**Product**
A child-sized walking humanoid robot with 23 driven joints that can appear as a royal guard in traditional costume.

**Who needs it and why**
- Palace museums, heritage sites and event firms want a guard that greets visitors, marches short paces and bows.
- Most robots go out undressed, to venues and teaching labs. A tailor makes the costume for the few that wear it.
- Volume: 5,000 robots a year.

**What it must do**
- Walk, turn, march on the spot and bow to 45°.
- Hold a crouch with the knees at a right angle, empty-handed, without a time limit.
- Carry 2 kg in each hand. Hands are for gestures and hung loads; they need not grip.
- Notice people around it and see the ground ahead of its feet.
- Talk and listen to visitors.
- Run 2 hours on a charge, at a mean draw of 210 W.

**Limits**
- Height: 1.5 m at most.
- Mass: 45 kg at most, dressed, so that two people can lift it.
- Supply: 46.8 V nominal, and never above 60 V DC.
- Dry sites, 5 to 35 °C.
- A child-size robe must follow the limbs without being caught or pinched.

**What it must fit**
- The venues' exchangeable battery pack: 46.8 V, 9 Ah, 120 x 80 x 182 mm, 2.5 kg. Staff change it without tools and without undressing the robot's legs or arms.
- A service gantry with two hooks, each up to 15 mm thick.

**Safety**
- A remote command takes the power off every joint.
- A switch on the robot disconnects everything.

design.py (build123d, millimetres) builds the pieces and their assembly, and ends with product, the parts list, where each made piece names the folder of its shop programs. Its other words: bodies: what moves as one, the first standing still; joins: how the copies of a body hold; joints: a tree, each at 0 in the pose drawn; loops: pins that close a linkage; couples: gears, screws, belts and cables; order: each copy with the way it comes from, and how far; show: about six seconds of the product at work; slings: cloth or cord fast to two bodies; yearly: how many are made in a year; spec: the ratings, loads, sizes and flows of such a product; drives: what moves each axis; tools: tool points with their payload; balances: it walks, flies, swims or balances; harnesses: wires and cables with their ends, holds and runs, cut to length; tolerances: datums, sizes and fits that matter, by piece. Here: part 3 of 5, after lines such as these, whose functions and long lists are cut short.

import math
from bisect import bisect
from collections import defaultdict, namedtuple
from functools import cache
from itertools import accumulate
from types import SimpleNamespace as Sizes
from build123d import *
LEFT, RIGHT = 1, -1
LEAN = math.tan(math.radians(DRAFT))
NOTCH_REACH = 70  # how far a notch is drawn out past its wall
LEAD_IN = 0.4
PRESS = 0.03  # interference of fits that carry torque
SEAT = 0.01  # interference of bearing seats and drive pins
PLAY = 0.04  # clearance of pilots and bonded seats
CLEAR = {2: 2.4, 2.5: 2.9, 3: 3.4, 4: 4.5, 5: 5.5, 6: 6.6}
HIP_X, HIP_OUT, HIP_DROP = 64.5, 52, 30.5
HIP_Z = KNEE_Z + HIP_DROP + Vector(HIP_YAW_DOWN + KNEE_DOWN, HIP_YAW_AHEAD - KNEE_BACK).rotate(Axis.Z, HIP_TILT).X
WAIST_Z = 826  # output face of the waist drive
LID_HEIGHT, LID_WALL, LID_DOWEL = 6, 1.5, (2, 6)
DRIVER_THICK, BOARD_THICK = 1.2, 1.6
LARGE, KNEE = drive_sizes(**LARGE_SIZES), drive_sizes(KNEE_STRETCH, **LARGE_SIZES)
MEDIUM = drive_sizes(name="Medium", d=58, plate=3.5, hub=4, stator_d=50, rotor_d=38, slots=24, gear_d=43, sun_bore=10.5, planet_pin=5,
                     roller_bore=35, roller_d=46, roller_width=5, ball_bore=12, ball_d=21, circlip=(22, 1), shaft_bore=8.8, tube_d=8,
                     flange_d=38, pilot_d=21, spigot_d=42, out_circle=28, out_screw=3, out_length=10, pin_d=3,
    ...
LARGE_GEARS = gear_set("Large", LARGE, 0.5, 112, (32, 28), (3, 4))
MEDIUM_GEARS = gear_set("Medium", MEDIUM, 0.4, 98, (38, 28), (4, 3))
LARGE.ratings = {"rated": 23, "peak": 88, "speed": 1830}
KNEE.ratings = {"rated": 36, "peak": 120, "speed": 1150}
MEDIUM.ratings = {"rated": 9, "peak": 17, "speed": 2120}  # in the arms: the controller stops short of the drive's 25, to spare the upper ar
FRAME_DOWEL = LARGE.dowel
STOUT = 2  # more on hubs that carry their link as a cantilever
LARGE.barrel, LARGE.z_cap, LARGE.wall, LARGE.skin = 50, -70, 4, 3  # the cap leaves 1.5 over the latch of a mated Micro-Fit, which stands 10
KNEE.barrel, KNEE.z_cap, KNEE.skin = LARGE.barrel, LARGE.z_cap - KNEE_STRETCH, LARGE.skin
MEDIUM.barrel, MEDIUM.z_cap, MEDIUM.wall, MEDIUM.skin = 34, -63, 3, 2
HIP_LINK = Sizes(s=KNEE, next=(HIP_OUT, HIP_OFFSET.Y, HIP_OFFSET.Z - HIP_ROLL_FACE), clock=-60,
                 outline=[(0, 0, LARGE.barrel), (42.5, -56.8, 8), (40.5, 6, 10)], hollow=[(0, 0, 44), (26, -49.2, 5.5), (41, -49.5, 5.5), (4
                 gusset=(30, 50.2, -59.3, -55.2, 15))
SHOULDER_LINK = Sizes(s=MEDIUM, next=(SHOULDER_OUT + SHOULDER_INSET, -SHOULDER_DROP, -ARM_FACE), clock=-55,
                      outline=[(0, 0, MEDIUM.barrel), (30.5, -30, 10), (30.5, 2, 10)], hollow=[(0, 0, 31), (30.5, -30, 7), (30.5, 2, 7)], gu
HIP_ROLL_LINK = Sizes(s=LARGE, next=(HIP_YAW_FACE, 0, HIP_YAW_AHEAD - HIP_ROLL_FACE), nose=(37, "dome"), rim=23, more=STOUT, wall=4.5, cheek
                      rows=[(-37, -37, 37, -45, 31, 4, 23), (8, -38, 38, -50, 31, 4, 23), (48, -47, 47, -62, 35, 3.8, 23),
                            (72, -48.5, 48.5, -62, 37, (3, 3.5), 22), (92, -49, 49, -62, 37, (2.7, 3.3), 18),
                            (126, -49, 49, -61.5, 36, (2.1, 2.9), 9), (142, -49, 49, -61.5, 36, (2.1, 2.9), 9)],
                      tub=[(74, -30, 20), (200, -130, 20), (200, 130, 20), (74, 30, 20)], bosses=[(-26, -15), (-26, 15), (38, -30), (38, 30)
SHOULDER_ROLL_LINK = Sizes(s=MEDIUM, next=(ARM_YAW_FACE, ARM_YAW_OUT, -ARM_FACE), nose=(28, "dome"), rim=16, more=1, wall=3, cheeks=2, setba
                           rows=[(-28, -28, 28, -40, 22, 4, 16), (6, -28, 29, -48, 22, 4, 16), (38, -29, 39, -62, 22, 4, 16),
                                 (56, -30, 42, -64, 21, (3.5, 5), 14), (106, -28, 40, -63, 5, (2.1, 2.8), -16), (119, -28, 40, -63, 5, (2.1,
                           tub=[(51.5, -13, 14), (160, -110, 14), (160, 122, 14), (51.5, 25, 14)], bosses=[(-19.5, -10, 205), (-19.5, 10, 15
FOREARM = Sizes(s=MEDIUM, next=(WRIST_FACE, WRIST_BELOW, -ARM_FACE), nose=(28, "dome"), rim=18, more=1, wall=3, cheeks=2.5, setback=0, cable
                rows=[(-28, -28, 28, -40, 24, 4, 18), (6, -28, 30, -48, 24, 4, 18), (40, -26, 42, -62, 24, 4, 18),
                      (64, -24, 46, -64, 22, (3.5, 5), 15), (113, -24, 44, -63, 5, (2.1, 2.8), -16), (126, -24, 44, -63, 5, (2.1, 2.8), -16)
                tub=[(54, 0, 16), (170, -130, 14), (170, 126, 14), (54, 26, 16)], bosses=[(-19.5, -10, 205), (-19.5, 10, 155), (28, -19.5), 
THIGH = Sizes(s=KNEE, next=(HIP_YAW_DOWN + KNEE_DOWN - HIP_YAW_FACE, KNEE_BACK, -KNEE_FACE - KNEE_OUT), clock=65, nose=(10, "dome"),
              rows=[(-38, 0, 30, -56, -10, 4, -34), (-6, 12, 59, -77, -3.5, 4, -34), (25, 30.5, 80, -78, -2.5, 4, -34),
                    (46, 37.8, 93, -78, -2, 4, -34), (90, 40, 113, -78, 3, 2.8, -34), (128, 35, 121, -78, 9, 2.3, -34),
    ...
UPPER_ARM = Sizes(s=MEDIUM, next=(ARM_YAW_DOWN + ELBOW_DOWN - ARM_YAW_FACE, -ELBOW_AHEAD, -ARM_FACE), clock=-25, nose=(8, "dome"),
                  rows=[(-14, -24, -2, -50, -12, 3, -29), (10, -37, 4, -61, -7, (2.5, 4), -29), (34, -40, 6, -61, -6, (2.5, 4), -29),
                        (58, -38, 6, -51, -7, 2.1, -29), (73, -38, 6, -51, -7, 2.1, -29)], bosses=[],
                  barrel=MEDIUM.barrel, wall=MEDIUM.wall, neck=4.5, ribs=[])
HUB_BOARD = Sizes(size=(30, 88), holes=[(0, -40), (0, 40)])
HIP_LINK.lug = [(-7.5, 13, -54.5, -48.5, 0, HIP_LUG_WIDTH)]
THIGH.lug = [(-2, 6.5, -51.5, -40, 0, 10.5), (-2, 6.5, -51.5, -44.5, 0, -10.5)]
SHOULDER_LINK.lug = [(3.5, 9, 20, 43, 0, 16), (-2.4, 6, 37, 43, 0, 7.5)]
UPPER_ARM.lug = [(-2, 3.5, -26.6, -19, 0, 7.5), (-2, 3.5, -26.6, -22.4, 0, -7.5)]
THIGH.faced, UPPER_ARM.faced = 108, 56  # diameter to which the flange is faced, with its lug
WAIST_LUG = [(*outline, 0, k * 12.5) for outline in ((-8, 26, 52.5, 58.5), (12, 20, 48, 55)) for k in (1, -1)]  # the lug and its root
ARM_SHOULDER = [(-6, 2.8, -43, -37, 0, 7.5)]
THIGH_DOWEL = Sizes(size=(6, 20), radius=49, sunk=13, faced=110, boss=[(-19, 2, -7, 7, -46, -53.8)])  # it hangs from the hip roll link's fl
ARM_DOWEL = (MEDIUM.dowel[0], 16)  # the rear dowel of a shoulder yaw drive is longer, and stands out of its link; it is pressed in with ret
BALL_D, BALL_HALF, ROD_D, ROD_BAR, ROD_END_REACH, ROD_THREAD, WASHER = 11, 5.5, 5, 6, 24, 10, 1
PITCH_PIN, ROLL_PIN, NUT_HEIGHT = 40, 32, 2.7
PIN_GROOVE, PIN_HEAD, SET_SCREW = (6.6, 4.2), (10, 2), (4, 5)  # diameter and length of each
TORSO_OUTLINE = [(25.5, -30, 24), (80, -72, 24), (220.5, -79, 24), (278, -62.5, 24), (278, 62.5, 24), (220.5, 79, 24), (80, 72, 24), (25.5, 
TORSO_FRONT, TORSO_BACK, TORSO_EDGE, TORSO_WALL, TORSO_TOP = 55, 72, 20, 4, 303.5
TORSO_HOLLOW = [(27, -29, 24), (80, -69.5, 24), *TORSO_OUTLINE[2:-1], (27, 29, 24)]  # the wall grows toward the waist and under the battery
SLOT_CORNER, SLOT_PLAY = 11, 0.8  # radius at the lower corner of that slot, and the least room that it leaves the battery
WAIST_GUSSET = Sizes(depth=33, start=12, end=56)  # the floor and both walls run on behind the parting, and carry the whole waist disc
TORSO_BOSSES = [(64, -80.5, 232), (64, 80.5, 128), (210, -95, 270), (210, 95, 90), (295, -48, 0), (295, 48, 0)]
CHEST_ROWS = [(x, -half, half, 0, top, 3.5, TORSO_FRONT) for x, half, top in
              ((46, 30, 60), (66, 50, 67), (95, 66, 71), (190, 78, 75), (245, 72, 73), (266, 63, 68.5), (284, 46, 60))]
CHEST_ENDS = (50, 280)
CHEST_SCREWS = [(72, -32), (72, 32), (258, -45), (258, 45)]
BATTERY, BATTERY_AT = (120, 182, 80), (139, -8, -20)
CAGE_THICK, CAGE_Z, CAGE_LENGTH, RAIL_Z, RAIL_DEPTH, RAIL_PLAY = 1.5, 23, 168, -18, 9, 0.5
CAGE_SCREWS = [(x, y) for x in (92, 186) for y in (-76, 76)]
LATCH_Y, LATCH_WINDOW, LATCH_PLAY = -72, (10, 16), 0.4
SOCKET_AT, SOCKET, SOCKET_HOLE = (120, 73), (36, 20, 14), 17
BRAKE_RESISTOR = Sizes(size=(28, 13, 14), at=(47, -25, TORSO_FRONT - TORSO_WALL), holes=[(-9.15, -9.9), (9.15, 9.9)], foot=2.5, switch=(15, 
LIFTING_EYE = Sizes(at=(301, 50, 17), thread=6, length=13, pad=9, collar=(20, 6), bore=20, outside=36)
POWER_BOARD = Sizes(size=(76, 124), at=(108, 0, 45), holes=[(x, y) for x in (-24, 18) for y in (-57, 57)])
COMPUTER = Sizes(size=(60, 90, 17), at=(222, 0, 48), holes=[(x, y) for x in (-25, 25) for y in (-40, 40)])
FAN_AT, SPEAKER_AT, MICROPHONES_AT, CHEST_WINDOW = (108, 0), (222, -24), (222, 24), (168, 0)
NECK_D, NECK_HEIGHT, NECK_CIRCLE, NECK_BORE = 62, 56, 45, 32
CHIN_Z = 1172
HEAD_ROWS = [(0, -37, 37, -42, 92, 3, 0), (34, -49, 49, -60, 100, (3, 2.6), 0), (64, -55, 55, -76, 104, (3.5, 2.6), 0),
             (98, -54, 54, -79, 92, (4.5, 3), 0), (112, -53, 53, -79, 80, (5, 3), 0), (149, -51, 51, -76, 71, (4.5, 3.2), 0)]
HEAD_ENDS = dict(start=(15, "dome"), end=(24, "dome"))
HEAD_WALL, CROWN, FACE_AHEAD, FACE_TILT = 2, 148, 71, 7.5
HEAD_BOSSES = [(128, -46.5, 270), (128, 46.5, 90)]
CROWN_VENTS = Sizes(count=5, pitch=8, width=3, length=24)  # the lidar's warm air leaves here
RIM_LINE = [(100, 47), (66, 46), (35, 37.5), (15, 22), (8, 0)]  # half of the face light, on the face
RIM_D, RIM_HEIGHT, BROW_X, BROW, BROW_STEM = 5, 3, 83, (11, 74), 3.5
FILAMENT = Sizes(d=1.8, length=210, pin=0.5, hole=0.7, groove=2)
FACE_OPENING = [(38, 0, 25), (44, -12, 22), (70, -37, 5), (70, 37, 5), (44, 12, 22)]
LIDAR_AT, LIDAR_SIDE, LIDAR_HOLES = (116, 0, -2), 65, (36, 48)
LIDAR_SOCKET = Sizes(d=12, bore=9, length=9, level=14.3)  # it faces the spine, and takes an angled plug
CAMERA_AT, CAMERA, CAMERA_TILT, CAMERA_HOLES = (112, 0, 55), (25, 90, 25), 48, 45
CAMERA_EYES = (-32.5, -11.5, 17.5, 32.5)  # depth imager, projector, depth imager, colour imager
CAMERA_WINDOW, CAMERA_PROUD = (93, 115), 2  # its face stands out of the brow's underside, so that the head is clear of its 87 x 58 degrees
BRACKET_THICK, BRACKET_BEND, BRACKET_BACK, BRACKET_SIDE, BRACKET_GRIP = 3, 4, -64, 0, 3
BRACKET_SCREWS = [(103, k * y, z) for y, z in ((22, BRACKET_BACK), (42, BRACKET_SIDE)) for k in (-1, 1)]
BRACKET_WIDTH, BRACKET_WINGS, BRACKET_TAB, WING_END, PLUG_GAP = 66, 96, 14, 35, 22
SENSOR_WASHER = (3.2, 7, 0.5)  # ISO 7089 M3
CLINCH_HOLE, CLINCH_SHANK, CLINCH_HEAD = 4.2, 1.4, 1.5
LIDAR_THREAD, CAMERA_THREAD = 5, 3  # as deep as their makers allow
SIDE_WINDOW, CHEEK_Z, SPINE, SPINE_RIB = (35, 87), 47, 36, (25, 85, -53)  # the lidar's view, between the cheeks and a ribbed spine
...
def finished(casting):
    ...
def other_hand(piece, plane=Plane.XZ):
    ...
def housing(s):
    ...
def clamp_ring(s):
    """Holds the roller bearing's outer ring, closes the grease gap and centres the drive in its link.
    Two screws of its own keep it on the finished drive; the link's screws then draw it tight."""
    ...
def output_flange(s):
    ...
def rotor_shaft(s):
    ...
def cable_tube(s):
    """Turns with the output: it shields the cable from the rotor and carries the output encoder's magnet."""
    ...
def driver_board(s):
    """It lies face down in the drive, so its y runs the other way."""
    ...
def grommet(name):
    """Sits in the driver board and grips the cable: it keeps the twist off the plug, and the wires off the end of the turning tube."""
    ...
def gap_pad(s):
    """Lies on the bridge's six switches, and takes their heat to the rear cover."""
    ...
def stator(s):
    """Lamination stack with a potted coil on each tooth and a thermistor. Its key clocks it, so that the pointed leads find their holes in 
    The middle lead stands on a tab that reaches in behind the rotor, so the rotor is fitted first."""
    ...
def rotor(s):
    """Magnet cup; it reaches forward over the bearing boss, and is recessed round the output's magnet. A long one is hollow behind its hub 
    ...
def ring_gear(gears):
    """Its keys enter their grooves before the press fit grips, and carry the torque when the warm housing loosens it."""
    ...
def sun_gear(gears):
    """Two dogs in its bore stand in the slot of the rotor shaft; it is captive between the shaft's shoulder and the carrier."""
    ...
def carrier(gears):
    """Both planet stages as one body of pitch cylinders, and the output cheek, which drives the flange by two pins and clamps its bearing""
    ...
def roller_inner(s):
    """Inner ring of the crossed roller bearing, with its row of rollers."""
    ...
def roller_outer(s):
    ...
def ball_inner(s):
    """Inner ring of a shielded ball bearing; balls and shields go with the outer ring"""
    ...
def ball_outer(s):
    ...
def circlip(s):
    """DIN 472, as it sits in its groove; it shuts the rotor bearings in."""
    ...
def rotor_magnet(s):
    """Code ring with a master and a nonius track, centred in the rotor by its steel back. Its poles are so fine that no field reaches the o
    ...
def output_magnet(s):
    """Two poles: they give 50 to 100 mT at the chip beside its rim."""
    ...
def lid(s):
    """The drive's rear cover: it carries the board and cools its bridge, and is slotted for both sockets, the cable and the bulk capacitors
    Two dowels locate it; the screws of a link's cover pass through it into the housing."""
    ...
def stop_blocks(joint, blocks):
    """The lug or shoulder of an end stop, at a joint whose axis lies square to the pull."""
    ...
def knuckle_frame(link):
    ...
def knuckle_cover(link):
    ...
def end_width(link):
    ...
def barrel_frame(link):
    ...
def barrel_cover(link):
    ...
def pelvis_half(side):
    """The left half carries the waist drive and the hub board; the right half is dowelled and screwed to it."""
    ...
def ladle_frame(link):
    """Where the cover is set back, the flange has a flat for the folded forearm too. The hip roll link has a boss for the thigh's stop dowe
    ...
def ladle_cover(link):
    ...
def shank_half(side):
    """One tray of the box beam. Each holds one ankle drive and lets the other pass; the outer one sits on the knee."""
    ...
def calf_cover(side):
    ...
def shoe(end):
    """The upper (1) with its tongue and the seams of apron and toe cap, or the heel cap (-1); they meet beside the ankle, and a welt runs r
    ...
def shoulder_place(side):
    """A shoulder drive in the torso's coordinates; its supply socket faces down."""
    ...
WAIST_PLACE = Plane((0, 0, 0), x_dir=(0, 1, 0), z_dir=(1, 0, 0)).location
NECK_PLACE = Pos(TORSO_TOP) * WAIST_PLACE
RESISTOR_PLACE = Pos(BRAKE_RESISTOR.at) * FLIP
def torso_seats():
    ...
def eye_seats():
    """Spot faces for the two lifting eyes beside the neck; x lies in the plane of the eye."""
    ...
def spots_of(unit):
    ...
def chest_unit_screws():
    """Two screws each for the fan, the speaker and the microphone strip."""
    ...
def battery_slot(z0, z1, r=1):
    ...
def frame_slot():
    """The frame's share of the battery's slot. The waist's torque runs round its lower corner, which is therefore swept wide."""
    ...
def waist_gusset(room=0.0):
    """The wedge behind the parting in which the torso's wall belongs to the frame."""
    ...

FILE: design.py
def torso_frame():
    seats, floor = torso_seats(), TORSO_FRONT - TORSO_WALL
    pads = [cast_flange(seat, seat.face_d - 2) for seat in seats]
    posts = spots_of(POWER_BOARD) + spots_of(COMPUTER) + [Vector(x, y, CAGE_Z + CAGE_THICK) for x, y in CAGE_SCREWS]
    windows = [peg(*FAN_AT, 36, floor, TORSO_FRONT + 1), puck(oblong(CHEST_WINDOW[0] - 7, CHEST_WINDOW[0] + 7, -27, 27, 5), TORSO_FRONT + 1, floor)]
    shoulder = stop_blocks(shoulder_place(LEFT), ARM_SHOULDER)
    stops = stop_blocks(WAIST_PLACE, WAIST_LUG) + shoulder + [block.mirror(Plane.XZ) for block in shoulder]
    outer = puck(TORSO_OUTLINE, 0, TORSO_FRONT, TORSO_EDGE) + (puck(TORSO_OUTLINE, 0, -TORSO_BACK) & waist_gusset()) + pads + stops - windows
    room = puck(TORSO_HOLLOW, -WAIST_GUSSET.depth - 1, floor, TORSO_EDGE - TORSO_WALL, TORSO_WALL - LEAN * WAIST_GUSSET.depth) - (slab(-1, -99) - waist_gusset(1))
    room += frame_slot() & outer
    room -= [flange_root(seats[0], seats[0].face_d - 2, WAIST_GUSSET.depth + 2), *(flange_root(seat, seat.face_d - 2) for seat in seats[1:])]
    room -= [lug(spot, 6, -2, 70) for spot in TORSO_BOSSES] + [peg(p.X, p.Y, 6.5, p.Z, 70) for p in posts]
    eyes = [seat.place.position for seat in eye_seats()]
    room -= [puck(oblong(p.X - LIFTING_EYE.pad, p.X + 9, p.Y - 8, p.Y + 8, 2), 70, p.Z - 7, inset=-LEAN * (70 - p.Z)) for p in eyes]
    resistor = [tuple(point(RESISTOR_PLACE, *hole)) for hole in BRAKE_RESISTOR.holes]
    holes = (output_holes(WAIST_PLACE, LARGE, STOUT) + drive_holes(shoulder_place(LEFT), MEDIUM) + drive_holes(shoulder_place(RIGHT), MEDIUM)
             + moved(NECK_PLACE, [tapped_through(p, DOWN, 4, 7.5) for p in circle_of(NECK_CIRCLE, 4, 45)])
             + [tapped(p, UP, 3, 8) for p in levelled(TORSO_BOSSES, 0)] + [tapped(p, UP, 3, 7) for p in posts if p.Z < COMPUTER.at[2]]
             + [tapped_through(p, UP, 3, TORSO_FRONT - p.Z) for p in spots_of(COMPUTER)]
             + [tapped_through(p, (-1, 0, 0), LIFTING_EYE.thread, LIFTING_EYE.pad + 0.5) for p in eyes]
             + [tapped_through(p, DOWN, 3, TORSO_WALL) for p in chest_unit_screws() + levelled(CHEST_SCREWS + resistor, TORSO_FRONT)])
    return Casting(Form(outer, room, 0, 1, [frame_slot()]), seats + eye_seats(), holes)


def back_cover():
    wall = 2.8
    outer = puck(TORSO_OUTLINE, 0, -TORSO_BACK, TORSO_EDGE)
    notches = [battery_slot(1, BATTERY_AT[2] - BATTERY[2] / 2 - SLOT_PLAY), waist_gusset(0.4),
               *(rod(seat.place, seat.face_d - 1.4, -9, NOTCH_REACH) for seat in torso_seats()[1:])]
    room = puck(TORSO_OUTLINE, 1, wall - TORSO_BACK, TORSO_EDGE - wall, wall) + [notch & outer for notch in notches]
    vents = [puck(oblong(x, x + 3.5, -45, 45, 1.5), -TORSO_BACK - 1, wall - TORSO_BACK) for x in range(218, 270, 8)]
    outer -= vents + [well(spot, 3, -3, 1, -90) for spot in TORSO_BOSSES]
    return Casting(Form(outer, room - [lug(spot, 10.5, 2, -90) for spot in TORSO_BOSSES], 0, -1, notches))


def chest_cover():
    grille = [puck(oblong(x, x + 2.6, -18, 18, 1.2), 80, 64) for x in range(FAN_AT[0] - 14, FAN_AT[0] + 14, 6)]
    sound = [puck(oblong(x, x + 2.6, -36, 36, 1.2), 80, 64) for x in range(SPEAKER_AT[0] - 7, SPEAKER_AT[0] + 7, 6)]
    ends = lambda wall: [past_end(CHEST_ENDS[0] + wall, TORSO_FRONT - 2, -1), past_end(CHEST_ENDS[1] - wall, TORSO_FRONT - 2, 1)]
    outer = body(CHEST_ROWS, side=1) - [*ends(0), *grille, *sound, *(well(spot, 3, TORSO_FRONT + 2, TORSO_FRONT - 1, 90) for spot in CHEST_SCREWS)]
    room = body(CHEST_ROWS, 2.2, side=1) - [*ends(2.2), *grille, *sound, *(lug(spot, 9.5, TORSO_FRONT - 2, 90) for spot in CHEST_SCREWS)]
    return Casting(Form(outer, room, TORSO_FRONT, 1))


def bent_strip(points, thickness, plane, inside_radius):
    """The section of a bent sheet whose middle runs through the points."""
    with BuildSketch(plane) as sketch:
        with BuildLine():
            FilletPolyline(*points, radius=inside_radius + thickness / 2)
        trace(line_width=thickness)
    return sketch.sketch


def cage_line():
    """Middle of the sheet (x, z): a channel whose lips are the battery's rails."""
    half, base = BATTERY[0] / 2 + 0.4 + CAGE_THICK / 2, CAGE_Z + CAGE_THICK / 2
    return [(RAIL_DEPTH - half, RAIL_Z), (-half, RAIL_Z), (-half, base), (half, base), (half, RAIL_Z), (half - RAIL_DEPTH, RAIL_Z)]


def socket_spots():
    return [Vector(SOCKET_AT[0] + k * (SOCKET[0] / 2 - 4), SOCKET_AT[1], CAGE_Z + CAGE_THICK) for k in (1, -1)]


def cage_holes():
    """(x, y, diameter) in the base, about the cage's middle."""
    return ([(x - BATTERY_AT[0], y, CLEAR[3]) for x, y in CAGE_SCREWS + [(p.X, p.Y) for p in socket_spots()]]
            + [(SOCKET_AT[0] - BATTERY_AT[0], SOCKET_AT[1], SOCKET_HOLE)])


def make_battery_cage():
    with BuildPart() as part:
        extrude(bent_strip(cage_line(), CAGE_THICK, Plane.XZ, CAGE_THICK), amount=CAGE_LENGTH / 2, both=True)
        with BuildSketch(Plane.XY.offset(CAGE_Z)):
            for x, y, d in cage_holes():
                with Locations((x, y)):
                    Circle(d / 2)
        extrude(amount=CAGE_THICK, mode=Mode.SUBTRACT)
        with BuildSketch(Plane.YZ), Locations((LATCH_Y, 0)):
            RectangleRounded(*LATCH_WINDOW, 1)
        extrude(amount=BATTERY[0], both=True, mode=Mode.SUBTRACT)
    return part.part


def make_battery():
    """Cased quick-change pack with two rail grooves, two sprung catches with their finger slides, and its power button.
    The recess for the socket lies off the middle, so it seats one way only; the contacts are not drawn"""
    half, front = BATTERY[0] / 2, BATTERY_AT[2] + BATTERY[2] / 2
    catch = LATCH_Y - LATCH_WINDOW[0] / 2 + LATCH_PLAY
    with BuildPart() as part:
        with Locations((0, *BATTERY_AT[1:])):
            Box(*BATTERY)
        fillet(part.edges().filter_by(Axis.X).group_by(Axis.Z)[0], 10)
        with Locations((0, 0, RAIL_Z - RAIL_PLAY / 2)), GridLocations(BATTERY[0], 0, 2, 1):
            Box(2 * RAIL_DEPTH, CAGE_LENGTH + 1, CAGE_THICK + RAIL_PLAY, mode=Mode.SUBTRACT)
            Box(6, CAGE_LENGTH + 1, 6, mode=Mode.SUBTRACT)
        with Locations((SOCKET_AT[0] - BATTERY_AT[0], SOCKET_AT[1] + SOCKET[1] / 2, front)):
            Box(SOCKET[0] + 1, 2 * SOCKET[1], 2 * SOCKET[2] - 5, mode=Mode.SUBTRACT)
        for k in (1, -1):
            extrude(section_of([(k * half, catch), (k * (half + 1.2), catch), (k * half, catch + 6)], Plane.XY), amount=LATCH_WINDOW[1] / 2 - 1.5, both=True)
        with BuildSketch(Plane.XZ.offset(BATTERY[1] / 2 - BATTERY_AT[1])), Locations((0, BATTERY_AT[2])):
            RectangleRounded(90, 44, 8)
            Circle(7, mode=Mode.SUBTRACT)
            with GridLocations(58, 0, 2, 1):
                RectangleRounded(6, 26, 2, mode=Mode.SUBTRACT)
        extrude(amount=-3, mode=Mode.SUBTRACT)
    return part.part


def make_battery_socket():
    with BuildPart() as part:
        Box(*SOCKET, align=(Align.CENTER, Align.CENTER, Align.MAX))
        with GridLocations(SOCKET[0] - 8, 0, 2, 1):
            Hole(1.5, 8)
    return part.part


def bare_board(board, thick=BOARD_THICK):
    with BuildPart() as part:
        with BuildSketch():
            Rectangle(*board.size)
            for hole in board.holes:
                with Locations(hole):
                    Circle(1.6, mode=Mode.SUBTRACT)
        extrude(amount=thick)
    return part.part


def make_computer():
    """Cased module with a finned lid and four feet."""
    length, width, height = COMPUTER.size
    with BuildPart() as part:
        Box(length, width, height, align=(Align.CENTER, Align.CENTER, Align.MAX))
        with BuildSketch(Plane.XY.offset(-3)), Locations(*COMPUTER.holes):
            Rectangle(11, 11)
        extrude(amount=-height, mode=Mode.SUBTRACT)
        with BuildSketch(Plane.XY.offset(-height)), GridLocations(0, 6, 1, 11):
            Rectangle(length, 3)
        extrude(amount=3, mode=Mode.SUBTRACT)
        with Locations(*COMPUTER.holes):
            Hole(CLEAR[3] / 2)
        for _, edge, y, mouth in COMPUTER_SOCKETS.values():
            with Locations((edge * length / 2, y, COMPUTER_SOCKET_Z)):
                Box(2 * SOCKET_DEPTH, *mouth, mode=Mode.SUBTRACT)
    return part.part


def make_brake_resistor():
    """Wire-wound, in a ribbed aluminium case with two feet and a thermal switch on its back; the frame is its heat sink."""
    length, width, height = BRAKE_RESISTOR.size
    with BuildPart() as part:
        Box(length, width, height, align=(Align.CENTER, Align.CENTER, Align.MIN))
        with Locations((0, 0, height)), GridLocations(0, 3, 1, 4):
            Box(length, 1.2, 3, mode=Mode.SUBTRACT)
        with BuildSketch(), Locations(*BRAKE_RESISTOR.holes):
            RectangleRounded(9, 8, 0.5)
            Circle(CLEAR[3] / 2, mode=Mode.SUBTRACT)
        extrude(amount=BRAKE_RESISTOR.foot)
        with Locations((0, 0, height)):
            Box(*BRAKE_RESISTOR.switch, align=(Align.CENTER, Align.CENTER, Align.MIN))
    return part.part


def make_fan():
    """40 x 40 x 10 fan, holes 32 apart."""
    with BuildPart() as part:
        with BuildSketch():
            RectangleRounded(40, 40, 3)
            Circle(19, mode=Mode.SUBTRACT)
            Circle(10)
            with PolarLocations(14.5, 7):
                Rectangle(11, 1.5, rotation=20)
            with GridLocations(32, 32, 2, 2):
                Circle(CLEAR[3] / 2, mode=Mode.SUBTRACT)
        extrude(amount=10)
    return part.part


def make_speaker():
    with BuildPart() as part:
        with BuildSketch():
            RectangleRounded(40, 40, 3)
            with GridLocations(32, 32, 2, 2):
                Circle(CLEAR[3] / 2, mode=Mode.SUBTRACT)
        extrude(amount=2)
        revolve(section_of([(0, 2), (18, 2), (18, 12), (16, 12), (5, 8), (0, 9)]), Axis.Z)
    return part.part


def make_microphone_array():
    with BuildPart() as part:
        with BuildSketch():
            RectangleRounded(44, 16, 2)
            with GridLocations(36, 0, 2, 1):
                Circle(CLEAR[3] / 2, mode=Mode.SUBTRACT)
        extrude(amount=2)
        Box(26, 40, 8, align=(Align.CENTER, Align.CENTER, Align.MIN))
        with Locations((0, 0, 8)), GridLocations(0, 10, 1, 4):
            Hole(1, 2)
    return part.part


# ======== Neck and head ========

def cup(d, length, bore, floor, hole):
    """The section of a turned cup that stands on its floor."""
    return Sizes(outside=[(d / 2 - LEAD_IN, length), (d / 2, length - LEAD_IN), (d / 2, LEAD_IN), (d / 2 - LEAD_IN, 0)],
                 inside=[(bore / 2 + LEAD_IN, length), (bore / 2, length - LEAD_IN), (bore / 2, floor), (hole / 2, floor), (hole / 2, LEAD_IN), (hole / 2 + LEAD_IN, 0)])


NECK_SECTION = cup(NECK_D, NECK_HEIGHT, NECK_D - 8, 4, NECK_BORE)
WRIST_SECTION = cup(WRIST_D, WRIST_LENGTH, WRIST_BORE, MEDIUM.hub, MEDIUM.pilot_d)
COLLAR_X, COLLAR_PEG = -8, 5  # a screw behind and a peg in front hold the head on the neck
COLLAR_D = NECK_D + 6
COLLAR_EARS = [(COLLAR_X, k * (COLLAR_D / 2 + 3.5)) for k in (-1, 1)]


def neck_holes():
    level = CHIN_Z + COLLAR_X - WAIST_Z - TORSO_TOP
    return ([Drilled(p, UP, CLEAR[4], 5) for p in circle_of(NECK_CIRCLE, 4, 45)]
            + [tapped_through((0, NECK_D / 2, level), (0, -1, 0), 3, 4), Drilled(Vector(0, -NECK_D / 2, level), Vector(0, 1, 0), COLLAR_PEG, 6)])


def wrist_holes():
    """One screw passes through the hand's cuff as a pin, and is threaded into the far wall."""
    level, wall, across = WRIST_LENGTH - CUFF / 2, (WRIST_D - WRIST_BORE) / 2, Vector(0, 1, 0)
    return [*output_holes(Location(), MEDIUM), Drilled(Vector(0, WRIST_D / 2, level), -across, CLEAR[3], wall + 1, sink=2.24 * 3),
            tapped_through((0, -WRIST_D / 2, level), across, 3, wall)]


def make_neck():
    with BuildPart() as part:
        revolve(section_of(NECK_SECTION.outside + NECK_SECTION.inside[::-1]), Axis.Z)
        drill(neck_holes())
    return part.part


def make_wrist_link():
    with BuildPart() as part:
        revolve(section_of(WRIST_SECTION.outside + WRIST_SECTION.inside[::-1]), Axis.Z)
        drill(wrist_holes())
    return part.part


FACE_PLACE = Pos(0, 0, FACE_AHEAD) * Rot(0, FACE_TILT, 0)
CAMERA_PLACE = Pos(CAMERA_AT) * Rot(0, -CAMERA_TILT, 0)


def rim_path():
    points = [(x, -y) for x, y in RIM_LINE] + RIM_LINE[-2::-1]
    return Edge.make_spline([Vector(p) for p in points], [Vector(-1, 0), Vector(1, 0)])


def filament_path():
    spare = (1 - FILAMENT.length / rim_path().length) / 2
    return rim_path().trim(spare, 1 - spare)


def filament_pins():
    return [filament_path().position_at(run, PositionMode.LENGTH) for run in (1, FILAMENT.length - 1)]


def ahead_of_face(wall):
    """All that lies ahead of the face and under the brow, which juts out square to the camera's view."""
    return FACE_PLACE * slab(-wall, 99) & CAMERA_PLACE * slab(CAMERA[2] / 2 - CAMERA_PROUD - wall, 300)


def head_shell(side):
    """Front (1) or back (-1) half, with a collar that closes round the neck. Both sides are open at the height of the lidar's dome."""
    outer = body(HEAD_ROWS, side=side, **HEAD_ENDS) + (rod(WAIST_PLACE, COLLAR_D, -18, 14) & slab(0, 99 * side))
    outer -= [past_end(2 * COLLAR_X, -2 * side, -1), past_end(CROWN, -2 * side, 1)]
    outer += puck([(*spot, 3.5) for spot in COLLAR_EARS], 0, 13 if side > 0 else -2.5)
    room = body(HEAD_ROWS, HEAD_WALL, side=side, **HEAD_ENDS) + (rod(WAIST_PLACE, NECK_D + PLAY, -18, 16) & slab(-side, 99 * side))
    room -= [past_end(2 * COLLAR_X, -2 * side, -1), past_end(CROWN - HEAD_WALL, -2 * side, 1)]
    if side > 0:
        outer, room = outer - ahead_of_face(0), room - ahead_of_face(HEAD_WALL)
        level = point(FACE_PLACE, BROW_X)
        openings = [puck(FACE_OPENING, 76, 56), puck(oblong(level.X - 4.3, level.X + 4, -32, 32, 3), level.Z + 2, level.Z - 4),
                    puck(oblong(*CAMERA_WINDOW, -CAMERA[1] / 2, CAMERA[1] / 2, 9), 80, 54, inset=-1.3)]
        openings += [peg(p.X, p.Y, 1.6, p.Z - 3, p.Z + 2) for p in (point(FACE_PLACE, *pin) for pin in filament_pins())]
        room -= [*(pilot_boss(spot, -2, 70, 13.2) for spot in HEAD_BOSSES), peg(COLLAR_X, 0, COLLAR_PEG - 0.3, NECK_D / 2 - 3, NECK_D / 2 + 1)]
        room += [peg(*spot, 2.45, -1, 11.2, -0.6 * LEAN) for spot in COLLAR_EARS]
        room += puck(oblong(*SIDE_WINDOW, -80, 80, 8), -1, CHEEK_Z, 6) & outer
    else:
        outer += peg(COLLAR_X, 0, 8, -COLLAR_D / 2 - 0.3, -20)
        openings = [rod(Pos(COLLAR_X), CLEAR[3], 0.5 - NECK_D / 2, -40), *(peg(*spot, CLEAR[3], 1, -3) for spot in COLLAR_EARS)]
        seats = [((x, y) if z == BRACKET_BACK else (x, y, math.copysign(90, y)), z) for x, y, z in BRACKET_SCREWS]
        openings += [well(spot, 3, -2.5, 2, -99) for spot in HEAD_BOSSES] + [well(spot, 3, z - BRACKET_GRIP, z + 1, -99) for spot, z in seats]
        openings += [Pos(0, k * (SPINE / 2 + 35)) * puck(oblong(*SIDE_WINDOW, -35, 35, 8), -80, 2, inset=-80 * LEAN) for k in (1, -1)]
        ribs = [puck([(x, k * (SPINE / 2 - 5), 0.8) for x in SPINE_RIB[:2]], -80, SPINE_RIB[2], inset=-0.6) for k in (1, -1)]
        room -= [*(lug(spot, 9.5, 2, -99) for spot in HEAD_BOSSES), *(lug(spot, 10.5, z, -99) for spot, z in seats), *ribs]
        v = CROWN_VENTS
        vent = puck(oblong(CROWN - 9, CROWN + 5, -v.width / 2, v.width / 2, 1), 1, -v.length)
        room += [place * vent & outer for place in GridLocations(0, v.pitch, 1, v.count)]
    return Casting(Form(outer - openings, room - openings, 0, side))


def rim_sweep(width, bottom, top):
    """A round-topped strip along the face's rim."""
    shoulder = 0.49 * width
    with BuildPart() as part:
        with BuildSketch(Plane(rim_path() @ 0, x_dir=(0, 1, 0), z_dir=(1, 0, 0))):
            with BuildLine():
                sides = Polyline((-shoulder, top - 0.48 * width), (-width / 2, bottom), (width / 2, bottom), (shoulder, top - 0.48 * width))
                ThreePointArc(sides @ 1, (0, top), sides @ 0)
            make_face()
        sweep(path=rim_path())
    return part.part


def face_light():
    """An opal bead round the face; the filament lies in a groove along its back, and lights its whole length."""
    return Casting(Form(rim_sweep(RIM_D, 0, RIM_HEIGHT), rim_sweep(FILAMENT.groove, -1, FILAMENT.d + 0.1), 0, 1))


def make_face_light():
    return finished(face_light())


def make_face_filament():
    """Flexible LED filament; its two pins pass through the face into the lamp board."""
    path = Pos(0, 0, FILAMENT.d / 2) * filament_path()
    with BuildPart() as part:
        with BuildSketch(Plane(path @ 0, x_dir=UP, z_dir=path % 0)):
            Circle(FILAMENT.d / 2)
        sweep(path=path)
        with BuildSketch(Plane.XY.offset(FILAMENT.d / 2)), Locations(*filament_pins()):
            Circle(FILAMENT.pin / 2)
        extrude(amount=-FILAMENT.d - BROW_STEM - LAMP_BOARD.thick)
    return part.part


def brow_light():
    """A hollow lens whose stem passes the forehead and carries the lamp board."""
    half = BROW[1] / 2 - BROW[0] / 2
    outer = puck([(0, -half, BROW[0] / 2), (0, half, BROW[0] / 2)], 0, 2.5, 1.5) + puck(oblong(-3.6, 3.6, -31.5, 31.5, 3), 0, -BROW_STEM)
    return Casting(Form(outer, puck(oblong(-2.4, 2.4, -30.3, 30.3, 1.8), -BROW_STEM - 1, 0.8), 0, 1))


def bracket_lines():
    """Middle of the sheet (x, z): rear tabs, lidar deck and camera plate; and a side tab with its wing."""
    deck, foot = LIDAR_AT[0] + BRACKET_THICK / 2, BRACKET_SCREWS[0][0] - BRACKET_TAB / 2
    rear, side = ([(foot, z + BRACKET_THICK / 2), (deck, z + BRACKET_THICK / 2)] for z in (BRACKET_BACK, BRACKET_SIDE))
    tip = point(CAMERA_PLACE, CAMERA[0] / 2, 0, -(CAMERA[2] + BRACKET_THICK) / 2)
    knee = tip.Z - (tip.X - deck) * math.tan(math.radians(CAMERA_TILT))
    return [*rear, (deck, knee), (tip.X, tip.Z)], [*side, (deck, WING_END)]


def bracket_cuts():
    """The gap for the lidar's plug and the reliefs beside the side tabs, as a sketch (z, y) of the deck."""
    past_bend = BRACKET_THICK + BRACKET_BEND + 2.5
    with BuildSketch() as sketch:
        with Locations((BRACKET_BACK + past_bend - 20, 0)):
            RectangleRounded(40, PLUG_GAP, 2)
        with Locations((BRACKET_SIDE + past_bend - 20, 0)), GridLocations(0, BRACKET_WIDTH + BRACKET_THICK, 1, 2):
            SlotOverall(40, BRACKET_THICK)
    return sketch.sketch


def lidar_spots():
    return [Vector(LIDAR_AT) + Vector(BRACKET_THICK, j * LIDAR_HOLES[1] / 2, k * LIDAR_HOLES[0] / 2) for j in (1, -1) for k in (1, -1)]


def bracket_holes():
    through = BRACKET_THICK + 0.5
    return ([Drilled(p, Vector(-1, 0, 0), CLEAR[3], through) for p in lidar_spots()]
            + moved(CAMERA_PLACE, [Drilled(Vector(0, k * CAMERA_HOLES / 2, -CAMERA[2] / 2), DOWN, CLEAR[3], through) for k in (1, -1)])
            + [Drilled(Vector(p), UP, CLINCH_HOLE, through) for p in BRACKET_SCREWS])


def make_sensor_bracket():
    """Held behind and at both sides of the lidar, whose heat it spreads: its maker asks for 3 mm of aluminium and 10,000 mm2."""
    middle, wing = (bent_strip(line, BRACKET_THICK, Plane.XZ, BRACKET_BEND) for line in bracket_lines())
    with BuildPart() as part:
        extrude(wing, amount=BRACKET_WINGS / 2, both=True)
        extrude(wing, amount=BRACKET_WIDTH / 2, both=True, mode=Mode.SUBTRACT)
        extrude(middle, amount=BRACKET_WIDTH / 2, both=True)
        extrude(Plane.ZY * bracket_cuts(), amount=CROWN, both=True, mode=Mode.SUBTRACT)
        drill(bracket_holes())
    return part.part


def make_lidar():
    """65 x 65 x 60, four M3 on 48 x 36 and a 12-pin M12 socket (IEC 61076-2-101) in its side; it stands on z = 0."""
    socket = LIDAR_SOCKET
    with BuildPart() as part:
        with BuildSketch():
            RectangleRounded(LIDAR_SIDE, LIDAR_SIDE, 9)
        extrude(amount=36)
        add(ring(0, 46, 36, 60))
        fillet(part.edges().group_by(Axis.Z)[-1], 20)
        with BuildSketch(), GridLocations(*LIDAR_HOLES, 2, 2):
            Circle(1.5)
        extrude(amount=LIDAR_THREAD, mode=Mode.SUBTRACT)
        with BuildSketch(Plane.YZ.offset(-LIDAR_SIDE / 2)), Locations((0, socket.level)):
            Circle(socket.d / 2)
            Circle(socket.bore / 2, mode=Mode.SUBTRACT)
        extrude(amount=-socket.length)
    return part.part


def make_depth_camera():
    """90 x 25 x 25, two M3 45 apart in its back; it looks along z."""
    with BuildPart() as part:
        with BuildSketch():
            SlotOverall(CAMERA[1], CAMERA[0], rotation=90)
        extrude(amount=CAMERA[2] / 2, both=True)
        with Locations(*((0, y, CAMERA[2] / 2) for y in CAMERA_EYES)):
            Hole(4.5, 1)
        with Locations(CAMERA_SOCKET):
            Box(2 * SOCKET_DEPTH, *COMPUTER_SOCKETS["camera"][3][::-1], mode=Mode.SUBTRACT)
        with BuildSketch(Plane.XY.offset(-CAMERA[2] / 2)), GridLocations(0, CAMERA_HOLES, 1, 2):
            Circle(1.5)
        extrude(amount=CAMERA_THREAD, mode=Mode.SUBTRACT)
    return part.part


# ======== Hand ========

def digit(joints):
    """Tapered bones between round knuckles (x, y, z, radius)."""
    parts = [Solid.make_sphere(r, Plane((x, y, z), x_dir=(0.6, 0, 0.8), z_dir=(0.4, 0.5, -0.3))) for x, y, z, r in joints]
    for (*a, r0), (*b, r1) in zip(joints, joints[1:]):
        span = Vector(b) - Vector(a)
        parts.append(Solid.make_cone(r0 - 0.25, r1 - 0.25, span.length, Plane(a, z_dir=span)))
    return parts[0].fuse(*parts[1:])


def hand_core(shank=1):
    """The side core that hollows the wrist."""
    return WAIST_PLACE * Pos(0, 0, -CUFF) * turned([(0, -shank), (11, -shank), (11, 0), (7, CUFF + 48), (0, CUFF + 48)])


def hand():
    outer = body(PALM_ROWS, end=(14, "dome"), draft=0)
    for y, r, share in FINGERS:
        tip = [a + (b - a) * share for a, b in zip(*KNUCKLES[-2:])]
        outer += digit([(x, y, z, r - 0.6 * k) for k, (x, z) in enumerate([*KNUCKLES[:-1], tip])])
    outer += digit(THUMB)
    outer -= rod(Pos(-CUFF / 2), 3.1, -30, 30)
    return Casting(Form(outer - hand_core(), None, [(PALM_ROWS[-2][0], 0), *KNUCKLES], 1))



def draped(hoops, grow=0.0):
    """The body that cloth encloses when it falls over the hoops."""
    count = 4 * PLEATS if any(hoop[6] for hoop in hoops) else 32
    wires = []
    for z, x, half, front, back, fullness, pleat in even(hoops, 2 * len(hoops) + 2):
        points = []
        for k in range(count):
            angle = math.tau * k / count + math.pi / 2
            c, s = math.cos(angle), math.sin(angle)
            fold = pleat * (0, 0.2, 1, 0.35)[k % 4] * (0.7 + 0.3 * math.cos(7 * angle))
            n = fullness[s > 0]
            reach = (abs(c) ** n + abs(s) ** n) ** (-1 / n)
            points.append((x + (half + grow - fold) * reach * c, (front + back) / 2 + ((back - front) / 2 + grow - fold) * reach * s, z))
        wires.append(Wire([Edge.make_spline([Vector(p) for p in points], periodic=True, parameters=list(range(count + 1)))]))
    return Solid.make_loft(wires)


def cloth(hoops, layer=0):
    """One thickness of cloth; layer 1 lies on layer 0."""
    return draped(hoops, layer * CLOTH) - draped(hoops, (layer - 1) * CLOTH)


def panel(points, y0, y1):
    """An outline (x, z), as seen from the front, drawn from y0 to y1."""
    with BuildPart() as part:
        extrude(section_of(points, Plane.XZ.offset(-y0)), amount=y1 - y0, dir=(0, 1, 0))
    return part.part


def robe_openings():
    return [panel([(x0, z0), (x1, z0), (x1, z1), (x0, z1)], y0, y1) for x0, x1, y0, y1, z0, z1 in ROBE_OPENINGS]


def neck_layer(layer, edge):
    with BuildPart() as part:
        add(cloth(BODICE_HOOPS, layer), clean=False)
        add(panel(edge, -150, 150), mode=Mode.INTERSECT, clean=False)
        add(robe_openings(), mode=Mode.SUBTRACT, clean=False)
        add(panel(NECKLINE, -150, -4), mode=Mode.SUBTRACT, clean=False)
    return part.part

def make_robe_bodice():
    with BuildPart() as part:
        add(cloth(BODICE_HOOPS), clean=False)
        add(panel(NECKLINE, -150, -4), mode=Mode.SUBTRACT, clean=False)
        armhole = draped(SLEEVE_HOOPS, -2 * CLOTH) - slab(0, ARMPIT_Z)
        add([armhole, armhole.mirror(Plane.YZ), *robe_openings()], mode=Mode.SUBTRACT, clean=False)
    return part.part


def make_robe_lapel():
    return neck_layer(1, LAPEL_EDGE)


def make_robe_collar():
    return neck_layer(2, COLLAR_EDGE)


def make_robe_skirt():
    with BuildPart() as part:
        add(cloth(SKIRT_HOOPS), clean=False)
    return part.part


@cache
def sleeve():
    top = SLEEVE_HOOPS[-1][0]
    with BuildPart() as part:
        add(draped(SLEEVE_HOOPS), clean=False)
        add(draped(SLEEVE_HOOPS, -CLOTH) - slab(top - CLOTH, top + 9), mode=Mode.SUBTRACT, clean=False)
        add([CUFF_EDGE * slab(0, -200), puck(oblong(0, SLEEVE_SIDE, -120, 120, 5), ARMPIT_Z, 800)], mode=Mode.SUBTRACT, clean=False)
    return part.part


def sleeve_knot():
    with BuildPart() as part:
        Sphere(4.5)
        for angle in (35, -50):
            Box(24, 3, 5, rotation=(0, angle, 0))
    return part.part


@cache
def sleeve_half(upper, knots=False):
    """The left sleeve is buttoned together above the elbow."""
    with BuildPart() as part:
        add(sleeve(), clean=False)
        add(SLEEVE_SEAM * slab(0, 400 if upper else -400), mode=Mode.INTERSECT, clean=False)
        add(draped(BODICE_HOOPS), mode=Mode.SUBTRACT, clean=False)
        if knots:
            add([Pos(*spot) * Rot(0, 0, facing) * sleeve_knot() for *spot, facing in SLEEVE_KNOTS], clean=False)
    return part.part


def sleeve_band(link, width, ease, thick, tape, droop):
    half, (*_, fullness, widest) = (end_width(link) + ease) / 2, link.rows[-1]
    hoop = lambda r, past: body([(z, -r, r, -r, r, fullness, widest - link.next[2]) for z in (-past, width + past)], at=Plane((0, 0, 0), UP, (-1, 0, 0)))
    with BuildPart() as part:
        add(hoop(half + thick, 0))
        add(hoop(half, 1), mode=Mode.SUBTRACT)
        with Locations(Pos(half + thick / 2, 0, width / 2) * Rot(0, -droop, 0)):
            Box(tape, SLEEVE_BAND, thick, align=(Align.MIN, Align.CENTER, Align.CENTER))
    return part.part


def make_wrist_band():
    return sleeve_band(FOREARM, SLEEVE_BAND, *WRIST_TAPE)


def make_arm_band():
    return sleeve_band(UPPER_ARM, ARM_BAND, *ARM_TAPE)


def make_sash():
    with BuildPart() as part:
        add(cloth(BODICE_HOOPS, 1), clean=False)
        add(slab(*SASH_Z), mode=Mode.INTERSECT, clean=False)
    return part.part


def robe_front(x, z):
    """The y of the robe's front, over the crests of its pleats."""
    hoops = [(*hoop[:5], hoop[5][0]) for hoop in even(SKIRT_HOOPS, 60) + even(BODICE_HOOPS, 40)[1:]]
    k = bisect([hoop[0] for hoop in hoops], z)
    share = (z - hoops[k - 1][0]) / (hoops[k][0] - hoops[k - 1][0])
    _, _, half, front, back, n = (a + (b - a) * share for a, b in zip(hoops[k - 1], hoops[k]))
    return (front + back) / 2 - ((back - front) / 2 + CLOTH) * (1 - abs(x / (half + CLOTH)) ** n) ** (1 / n)


def hanging(stations):
    """A band that lies on the sash and falls over the skirt, through stations (z, x0, x1)."""
    wires = []
    for z, x0, x1 in stations:
        near = [Vector(x, robe_front(x, z), z) for x in (x0 + (x1 - x0) * k / 4 for k in range(5))]
        far = [p - Vector(0, 2 * CLOTH, 0) for p in near]
        wires.append(Wire([Edge.make_spline(near), Edge.make_line(near[-1], far[-1]), Edge.make_spline(far[::-1]), Edge.make_line(far[0], near[0])]))
    with BuildPart() as part:
        loft([Face(wire) for wire in wires], ruled=True)
    return part.part


def make_sash_tail():
    return hanging(SASH_TAIL)


def make_pouch_strap():
    x, z, facing = STRAP_KNOT
    with BuildPart() as part:
        add(hanging(POUCH_STRAP), clean=False)
        with Locations(Pos(x, robe_front(x, z) - 2.5 * CLOTH, z) * Rot(0, 0, facing)):
            Box(23, 3 * CLOTH, 8)
    return part.part


def make_pouch():
    with BuildPart() as part:
        bag = dict(start=(24, "dome"), draft=0, at=Plane((0, 0, 0), x_dir=UP, z_dir=(0, -1, 0)))
        add(body(POUCH_ROWS, **bag), clean=False)
        for ribbon, front in zip(POUCH_RIBBONS, (-13.5, -14.5)):
            add(panel(ribbon, front, front + 4), clean=False)
        add(body(POUCH_ROWS, CLOTH, **bag), mode=Mode.SUBTRACT, clean=False)
    return part.part


def make_chest_tie():
    with BuildPart() as part:
        for ribbon, front in zip(TIE_RIBBONS, (-5, -3)):
            add(panel(ribbon, front, 0))
        with Locations((0, -2.6, 1)):
            Box(20, 11, 22, rotation=(0, 20, 0))
    return part.part


def make_headband():
    back = HEADBAND_HOOPS[0][4]
    with BuildPart() as part:
        add(cloth(HEADBAND_HOOPS), clean=False)
        with Locations((0, back + 4, HEADBAND_HOOPS[0][0] + 14)):
            Box(22, 10, 22)
        for tail in HEADBAND_TAILS:
            add(panel(tail, back + 1, back + 1 + CLOTH), clean=False)
    return part.part


def make_face_film():
    with BuildPart() as part:
        add(draped(FILM_HOOPS) - draped(FILM_HOOPS, -0.5), clean=False)
        add(Plane.XZ.offset(48) * Pos(0, CHIN_Z) * slab(0, 99), mode=Mode.INTERSECT, clean=False)
    return part.part


def make_ankle_wrap():
    with BuildPart() as part:
        add(cloth(WRAP_HOOPS), clean=False)
    return part.part


def make_ankle_band():
    with BuildPart() as part:
        add(cloth(WRAP_HOOPS, 1), clean=False)
        add(slab(*WRAP_BAND_Z), mode=Mode.INTERSECT, clean=False)
    return part.part


# ======== Standard parts ========

# Head diameter, head height and key size.
HEADS = {"ISO4762": {2: (3.8, 2, 1.5), 3: (5.5, 3, 2.5), 4: (7, 4, 3), 5: (8.5, 5, 4)},
         "ISO7380": {2.5: (4.7, 1.5, 1.5), 3: (5.7, 1.65, 2), 4: (7.6, 2.2, 2.5), 5: (9.5, 2.75, 3)},
         "ISO10642": {2: (4.48, 0, 1.3), 3: (6.72, 0, 2), 4: (8.96, 0, 2.5)}, "ISO7045": {2: (4, 1.6, 1.3)}, "TAPPING": {2.9: (5.5, 2.4, 1.8)}}


def make_screw(standard, d, length):
    head, height, key = HEADS[standard][d]
    crown = {"ISO4762": [(d / 2, 0), (head / 2, 0), (head / 2, 0.9 * height), (0.45 * head, height)],
             "ISO10642": [(d / 2, (d - head) / 2), (head / 2, 0)]
             }.get(standard, [(d / 2, 0), (head / 2, 0), (head / 2, 0.2 * height), (0.43 * head, 0.6 * height), (0.27 * head, height)])
    tip_r, tip_length = (0.1 * d, 0.8 * d) if standard == "TAPPING" else (0.38 * d, 0.12 * d)
    with BuildPart() as part:
        revolve(section_of([(0, -length), (tip_r, -length), (d / 2, tip_length - length), *crown, (0, height)]), Axis.Z)
        with BuildSketch(Plane.XY.offset(height)):
            RegularPolygon(key / 2, 6, major_radius=False)
        extrude(amount=-0.45 * d, mode=Mode.SUBTRACT)
    return part.part


def make_lifting_eye():
    """DIN 580; it stands on its collar, and the eye lies in the XZ plane."""
    eye, r = LIFTING_EYE, LIFTING_EYE.thread / 2
    collar, height = eye.collar[0] / 2, eye.collar[1]
    with BuildPart() as part:
        revolve(section_of([(0, -eye.length), (r - 0.7, -eye.length), (r, 0.7 - eye.length), (r, 0), (collar, 0), (collar, height / 2), (r + 2, height), (0, height)]), Axis.Z)
        with Locations(Plane((0, 0, eye.outside / 2), x_dir=UP, z_dir=(0, 1, 0))):
            Torus((eye.outside + eye.bore) / 4, (eye.outside - eye.bore) / 4)
    return part.part


def make_lock_nut():
    with BuildPart() as part:
        with BuildSketch():
            RegularPolygon(4, 6, major_radius=False, rotation=30)
            Circle(ROD_D / 2, mode=Mode.SUBTRACT)
        extrude(amount=NUT_HEIGHT)
    return part.part


def make_clinch_nut():
    shank = (CLINCH_HOLE + PRESS) / 2
    return turned([(1.5, -CLINCH_SHANK), (shank, -CLINCH_SHANK), (shank, 0), (3.15, 0), (3.15, CLINCH_HEAD), (1.5, CLINCH_HEAD)])


def make_tie_mount():
    """A base with a bridge for a 2.5 mm cable tie; the cable runs along x."""
    with BuildPart() as part:
        Box(*TIE_MOUNT[:2], 1, align=(Align.CENTER, Align.CENTER, Align.MIN))
        Box(7, 3, TIE_MOUNT[2], align=(Align.CENTER, Align.CENTER, Align.MIN))
        with Locations((0, 0, 1)):
            Box(3.4, 3, 1.3, align=(Align.CENTER, Align.CENTER, Align.MIN), mode=Mode.SUBTRACT)
    return part.part


def dowel(d, length):
    """ISO 2338 or, hardened, ISO 8734, at the top of its m6 limits."""
    return ring(0, d + SEAT, 0, length, 0.12 * d)


def make_cover_dowel():
    return dowel(*LID_DOWEL)


def make_frame_dowel():
    return dowel(*FRAME_DOWEL)


def make_medium_dowel():
    return dowel(*MEDIUM.dowel)


def make_large_stop_dowel():
    return dowel(*THIGH_DOWEL.size)


def make_medium_stop_dowel():
    return dowel(*ARM_DOWEL)


def make_sensor_washer():
    return ring(*SENSOR_WASHER[:2], 0, SENSOR_WASHER[2])


def make_heel_washer():
    return ring(5.3, 10, 0, WASHER)


def make_set_screw():
    d, length = SET_SCREW
    with BuildPart() as part:
        revolve(section_of([(0, -length), (0.38 * d, -length), (d / 2, 0.12 * d - length), (d / 2, 0), (0, 0)]), Axis.Z)
        with BuildSketch():
            RegularPolygon(d / 4, 6, major_radius=False)
        extrude(amount=-d / 2, mode=Mode.SUBTRACT)
    return part.part


# ======== The pieces that share a shape or come in two hands ========

def make_large_housing():
    return housing(LARGE)


def make_large_clamp_ring():
    return clamp_ring(LARGE)


def make_large_output_flange():
    return output_flange(LARGE)


def make_large_rotor_shaft():
    return rotor_shaft(LARGE)


def make_large_cable_tube():
    return cable_tube(LARGE)


def make_large_rear_cover():
    return finished(lid(LARGE))


def make_large_driver_board():
    return driver_board(LARGE)


def make_large_stator():
    return stator(LARGE)


def make_large_rotor():
    return rotor(LARGE)


def make_large_sun_gear():
    return sun_gear(LARGE_GEARS)


def make_large_ring_gear():
    return ring_gear(LARGE_GEARS)


def make_large_planet_carrier():
    return carrier(LARGE_GEARS)


def make_large_output_bearing_inner():
    return roller_inner(LARGE)


def make_large_output_bearing_outer():
    return roller_outer(LARGE)


def make_large_rotor_bearing_inner():
    return ball_inner(LARGE)


def make_large_rotor_bearing_outer():
    return ball_outer(LARGE)


def make_large_rotor_encoder_magnet():
    return rotor_magnet(LARGE)


def make_large_output_encoder_magnet():
    return output_magnet(LARGE)


def make_knee_housing():
    return housing(KNEE)


def make_knee_cable_tube():
    return cable_tube(KNEE)


def make_knee_stator():
    return stator(KNEE)


def make_knee_rotor():
    return rotor(KNEE)


def make_medium_housing():
    return housing(MEDIUM)


def make_medium_clamp_ring():
    return clamp_ring(MEDIUM)


def make_medium_output_flange():
    return output_flange(MEDIUM)


def make_medium_rotor_shaft():
    return rotor_shaft(MEDIUM)


def make_medium_cable_tube():
    return cable_tube(MEDIUM)


def make_medium_rear_cover():
    return finished(lid(MEDIUM))


def make_medium_driver_board():
    return driver_board(MEDIUM)


def make_medium_stator():
    return stator(MEDIUM)


def make_medium_rotor():
    return rotor(MEDIUM)


def make_medium_sun_gear():
    return sun_gear(MEDIUM_GEARS)


def make_medium_ring_gear():
    return ring_gear(MEDIUM_GEARS)


def make_medium_planet_carrier():
    return carrier(MEDIUM_GEARS)


def make_medium_output_bearing_inner():
    return roller_inner(MEDIUM)


def make_medium_output_bearing_outer():
    return roller_outer(MEDIUM)


def make_medium_rotor_bearing_inner():
    return ball_inner(MEDIUM)


def make_medium_rotor_bearing_outer():
    return ball_outer(MEDIUM)


def make_medium_rotor_encoder_magnet():
    return rotor_magnet(MEDIUM)


def make_medium_output_encoder_magnet():
    return output_magnet(MEDIUM)


def make_large_circlip():
    return circlip(LARGE)


def make_large_gap_pad():
    return gap_pad(LARGE)


def make_medium_circlip():
    return circlip(MEDIUM)


def make_medium_gap_pad():
    return gap_pad(MEDIUM)


def make_grommet():
    return grommet("Grommet")


def make_trunk_grommet():
    return grommet("Trunk grommet")


@cache
def make_left_hip_pitch_link_frame():
    return finished(knuckle_frame(HIP_LINK))


def make_right_hip_pitch_link_frame():
    return other_hand(make_left_hip_pitch_link_frame())


@cache
def make_left_hip_pitch_link_cover():
    return finished(knuckle_cover(HIP_LINK))


def make_right_hip_pitch_link_cover():
    return other_hand(make_left_hip_pitch_link_cover())


@cache
def make_left_thigh_frame():
    return finished(barrel_frame(THIGH))


def make_right_thigh_frame():
    return other_hand(make_left_thigh_frame())


@cache
def make_left_thigh_cover():
    return finished(barrel_cover(THIGH))


def make_right_thigh_cover():
    return other_hand(make_left_thigh_cover())


@cache
def make_left_outer_shank_frame():
    return finished(shank_half(1))


def make_right_outer_shank_frame():
    return other_hand(make_left_outer_shank_frame())


@cache
def make_left_inner_shank_frame():
    return finished(shank_half(-1))


def make_right_inner_shank_frame():
    return other_hand(make_left_inner_shank_frame())


@cache
def make_left_outer_calf_cover():
    return finished(calf_cover(1))


def make_right_outer_calf_cover():
    return other_hand(make_left_outer_calf_cover())


@cache
def make_left_inner_calf_cover():
    return finished(calf_cover(-1))


def make_right_inner_calf_cover():
    return other_hand(make_left_inner_calf_cover())


@cache
def make_left_shoulder_pitch_link_frame():
    return finished(knuckle_frame(SHOULDER_LINK))


def make_right_shoulder_pitch_link_frame():
    return other_hand(make_left_shoulder_pitch_link_frame())


@cache
def make_left_shoulder_pitch_link_cover():
    return finished(knuckle_cover(SHOULDER_LINK))


def make_right_shoulder_pitch_link_cover():
    return other_hand(make_left_shoulder_pitch_link_cover())


@cache
def make_left_shoulder_roll_link_frame():
    return finished(ladle_frame(SHOULDER_ROLL_LINK))


def make_right_shoulder_roll_link_frame():
    return other_hand(make_left_shoulder_roll_link_frame())


@cache
def make_left_shoulder_roll_link_cover():
    return finished(ladle_cover(SHOULDER_ROLL_LINK))


def make_right_shoulder_roll_link_cover():
    return other_hand(make_left_shoulder_roll_link_cover())


@cache
def make_left_upper_arm_frame():
    return finished(barrel_frame(UPPER_ARM))


def make_right_upper_arm_frame():
    return other_hand(make_left_upper_arm_frame())


@cache
def make_left_upper_arm_cover():
    return finished(barrel_cover(UPPER_ARM))


def make_right_upper_arm_cover():
    return other_hand(make_left_upper_arm_cover())


@cache
def make_left_forearm_frame():
    return finished(ladle_frame(FOREARM))


def make_right_forearm_frame():
    return other_hand(make_left_forearm_frame())


@cache
def make_left_forearm_cover():
    return finished(ladle_cover(FOREARM))


def make_right_forearm_cover():
    return other_hand(make_left_forearm_cover())


@cache
def make_left_hand():
    return finished(hand())


def make_right_hand():
    return other_hand(make_left_hand())


def make_left_pelvis_half():
    return finished(pelvis_half(LEFT))


def make_hip_roll_link_frame():
    return finished(ladle_frame(HIP_ROLL_LINK))


def make_hip_roll_link_cover():
    return finished(ladle_cover(HIP_ROLL_LINK))


def make_shoe():
    return finished(shoe(1))


def make_heel_cap():
    return finished(shoe(-1))


def make_torso_frame():
    return finished(torso_frame())


def make_back_cover():
    return finished(back_cover())


def make_chest_cover():
    return finished(chest_cover())


def make_head_front_shell():
    return finished(head_shell(1))


def make_head_back_shell():
    return finished(head_shell(-1))


def make_brow_light():
    return finished(brow_light())


def make_right_pelvis_half():
    return other_hand(finished(pelvis_half(RIGHT)))


def make_left_upper_sleeve():
    return sleeve_half(upper=True)


def make_left_lower_sleeve():
    return sleeve_half(upper=False, knots=True)


def make_right_upper_sleeve():
    return other_hand(sleeve_half(upper=True), Plane.YZ)


def make_right_lower_sleeve():
    return other_hand(sleeve_half(upper=False), Plane.YZ)


def make_hub_board():
    return bare_board(HUB_BOARD)


def make_power_board():
    return bare_board(POWER_BOARD)


def make_lamp_board():
    with BuildPart() as part:
        add(bare_board(LAMP_BOARD, LAMP_BOARD.thick))
        with Locations((-LAMP_BOARD.x, 0)), Locations(*filament_pins()):
            Hole(FILAMENT.hole / 2)
    return part.part


# ======== Where every copy sits, what moves it, and the order of assembly ========

COPIES, BODIES = defaultdict(list), defaultdict(list, pelvis=[])
JOINS, JOINTS, COUPLES, LOOPS, DRIVES, TOOLS, GROUPS, SLINGS, HARNESSES = ([] for _ in range(9))
SCREW_KINDS = {"Cap screw": "ISO4762", "Button screw": "ISO7380", "Countersunk screw": "ISO10642", "Pan screw": "ISO7045", "Tapping screw": "TAPPING"}
SIDE_NAMES = {LEFT: "left", RIGHT: "right"}
FROM_BEHIND = (0, 200, 0)  # the way in for screws between the legs
UPRIGHT = Plane((0, 0, 0), x_dir=UP, z_dir=(0, -1, 0)).location
TORSO_PLACE, HEAD_PLACE = Pos(0, 0, WAIST_Z) * UPRIGHT, Pos(0, 0, CHIN_Z) * UPRIGHT
PELVIS_PLACE = Plane((HIP_X, 0, HIP_Z), x_dir=UP, z_dir=(1, 0, 0)).location


def sided(place, side):
    """The place on that side of the robot for a place on its left."""
    across = lambda v: Vector(side * v.X, v.Y, v.Z)
    return Plane(across(place.position), x_dir=across(way(place, 1, 0, 0)), z_dir=across(way(place))).location


def put(name, place, on):
    COPIES[name].append(place)
    BODIES[on].append(f"{name}-{len(COPIES[name])}")
    return BODIES[on][-1]
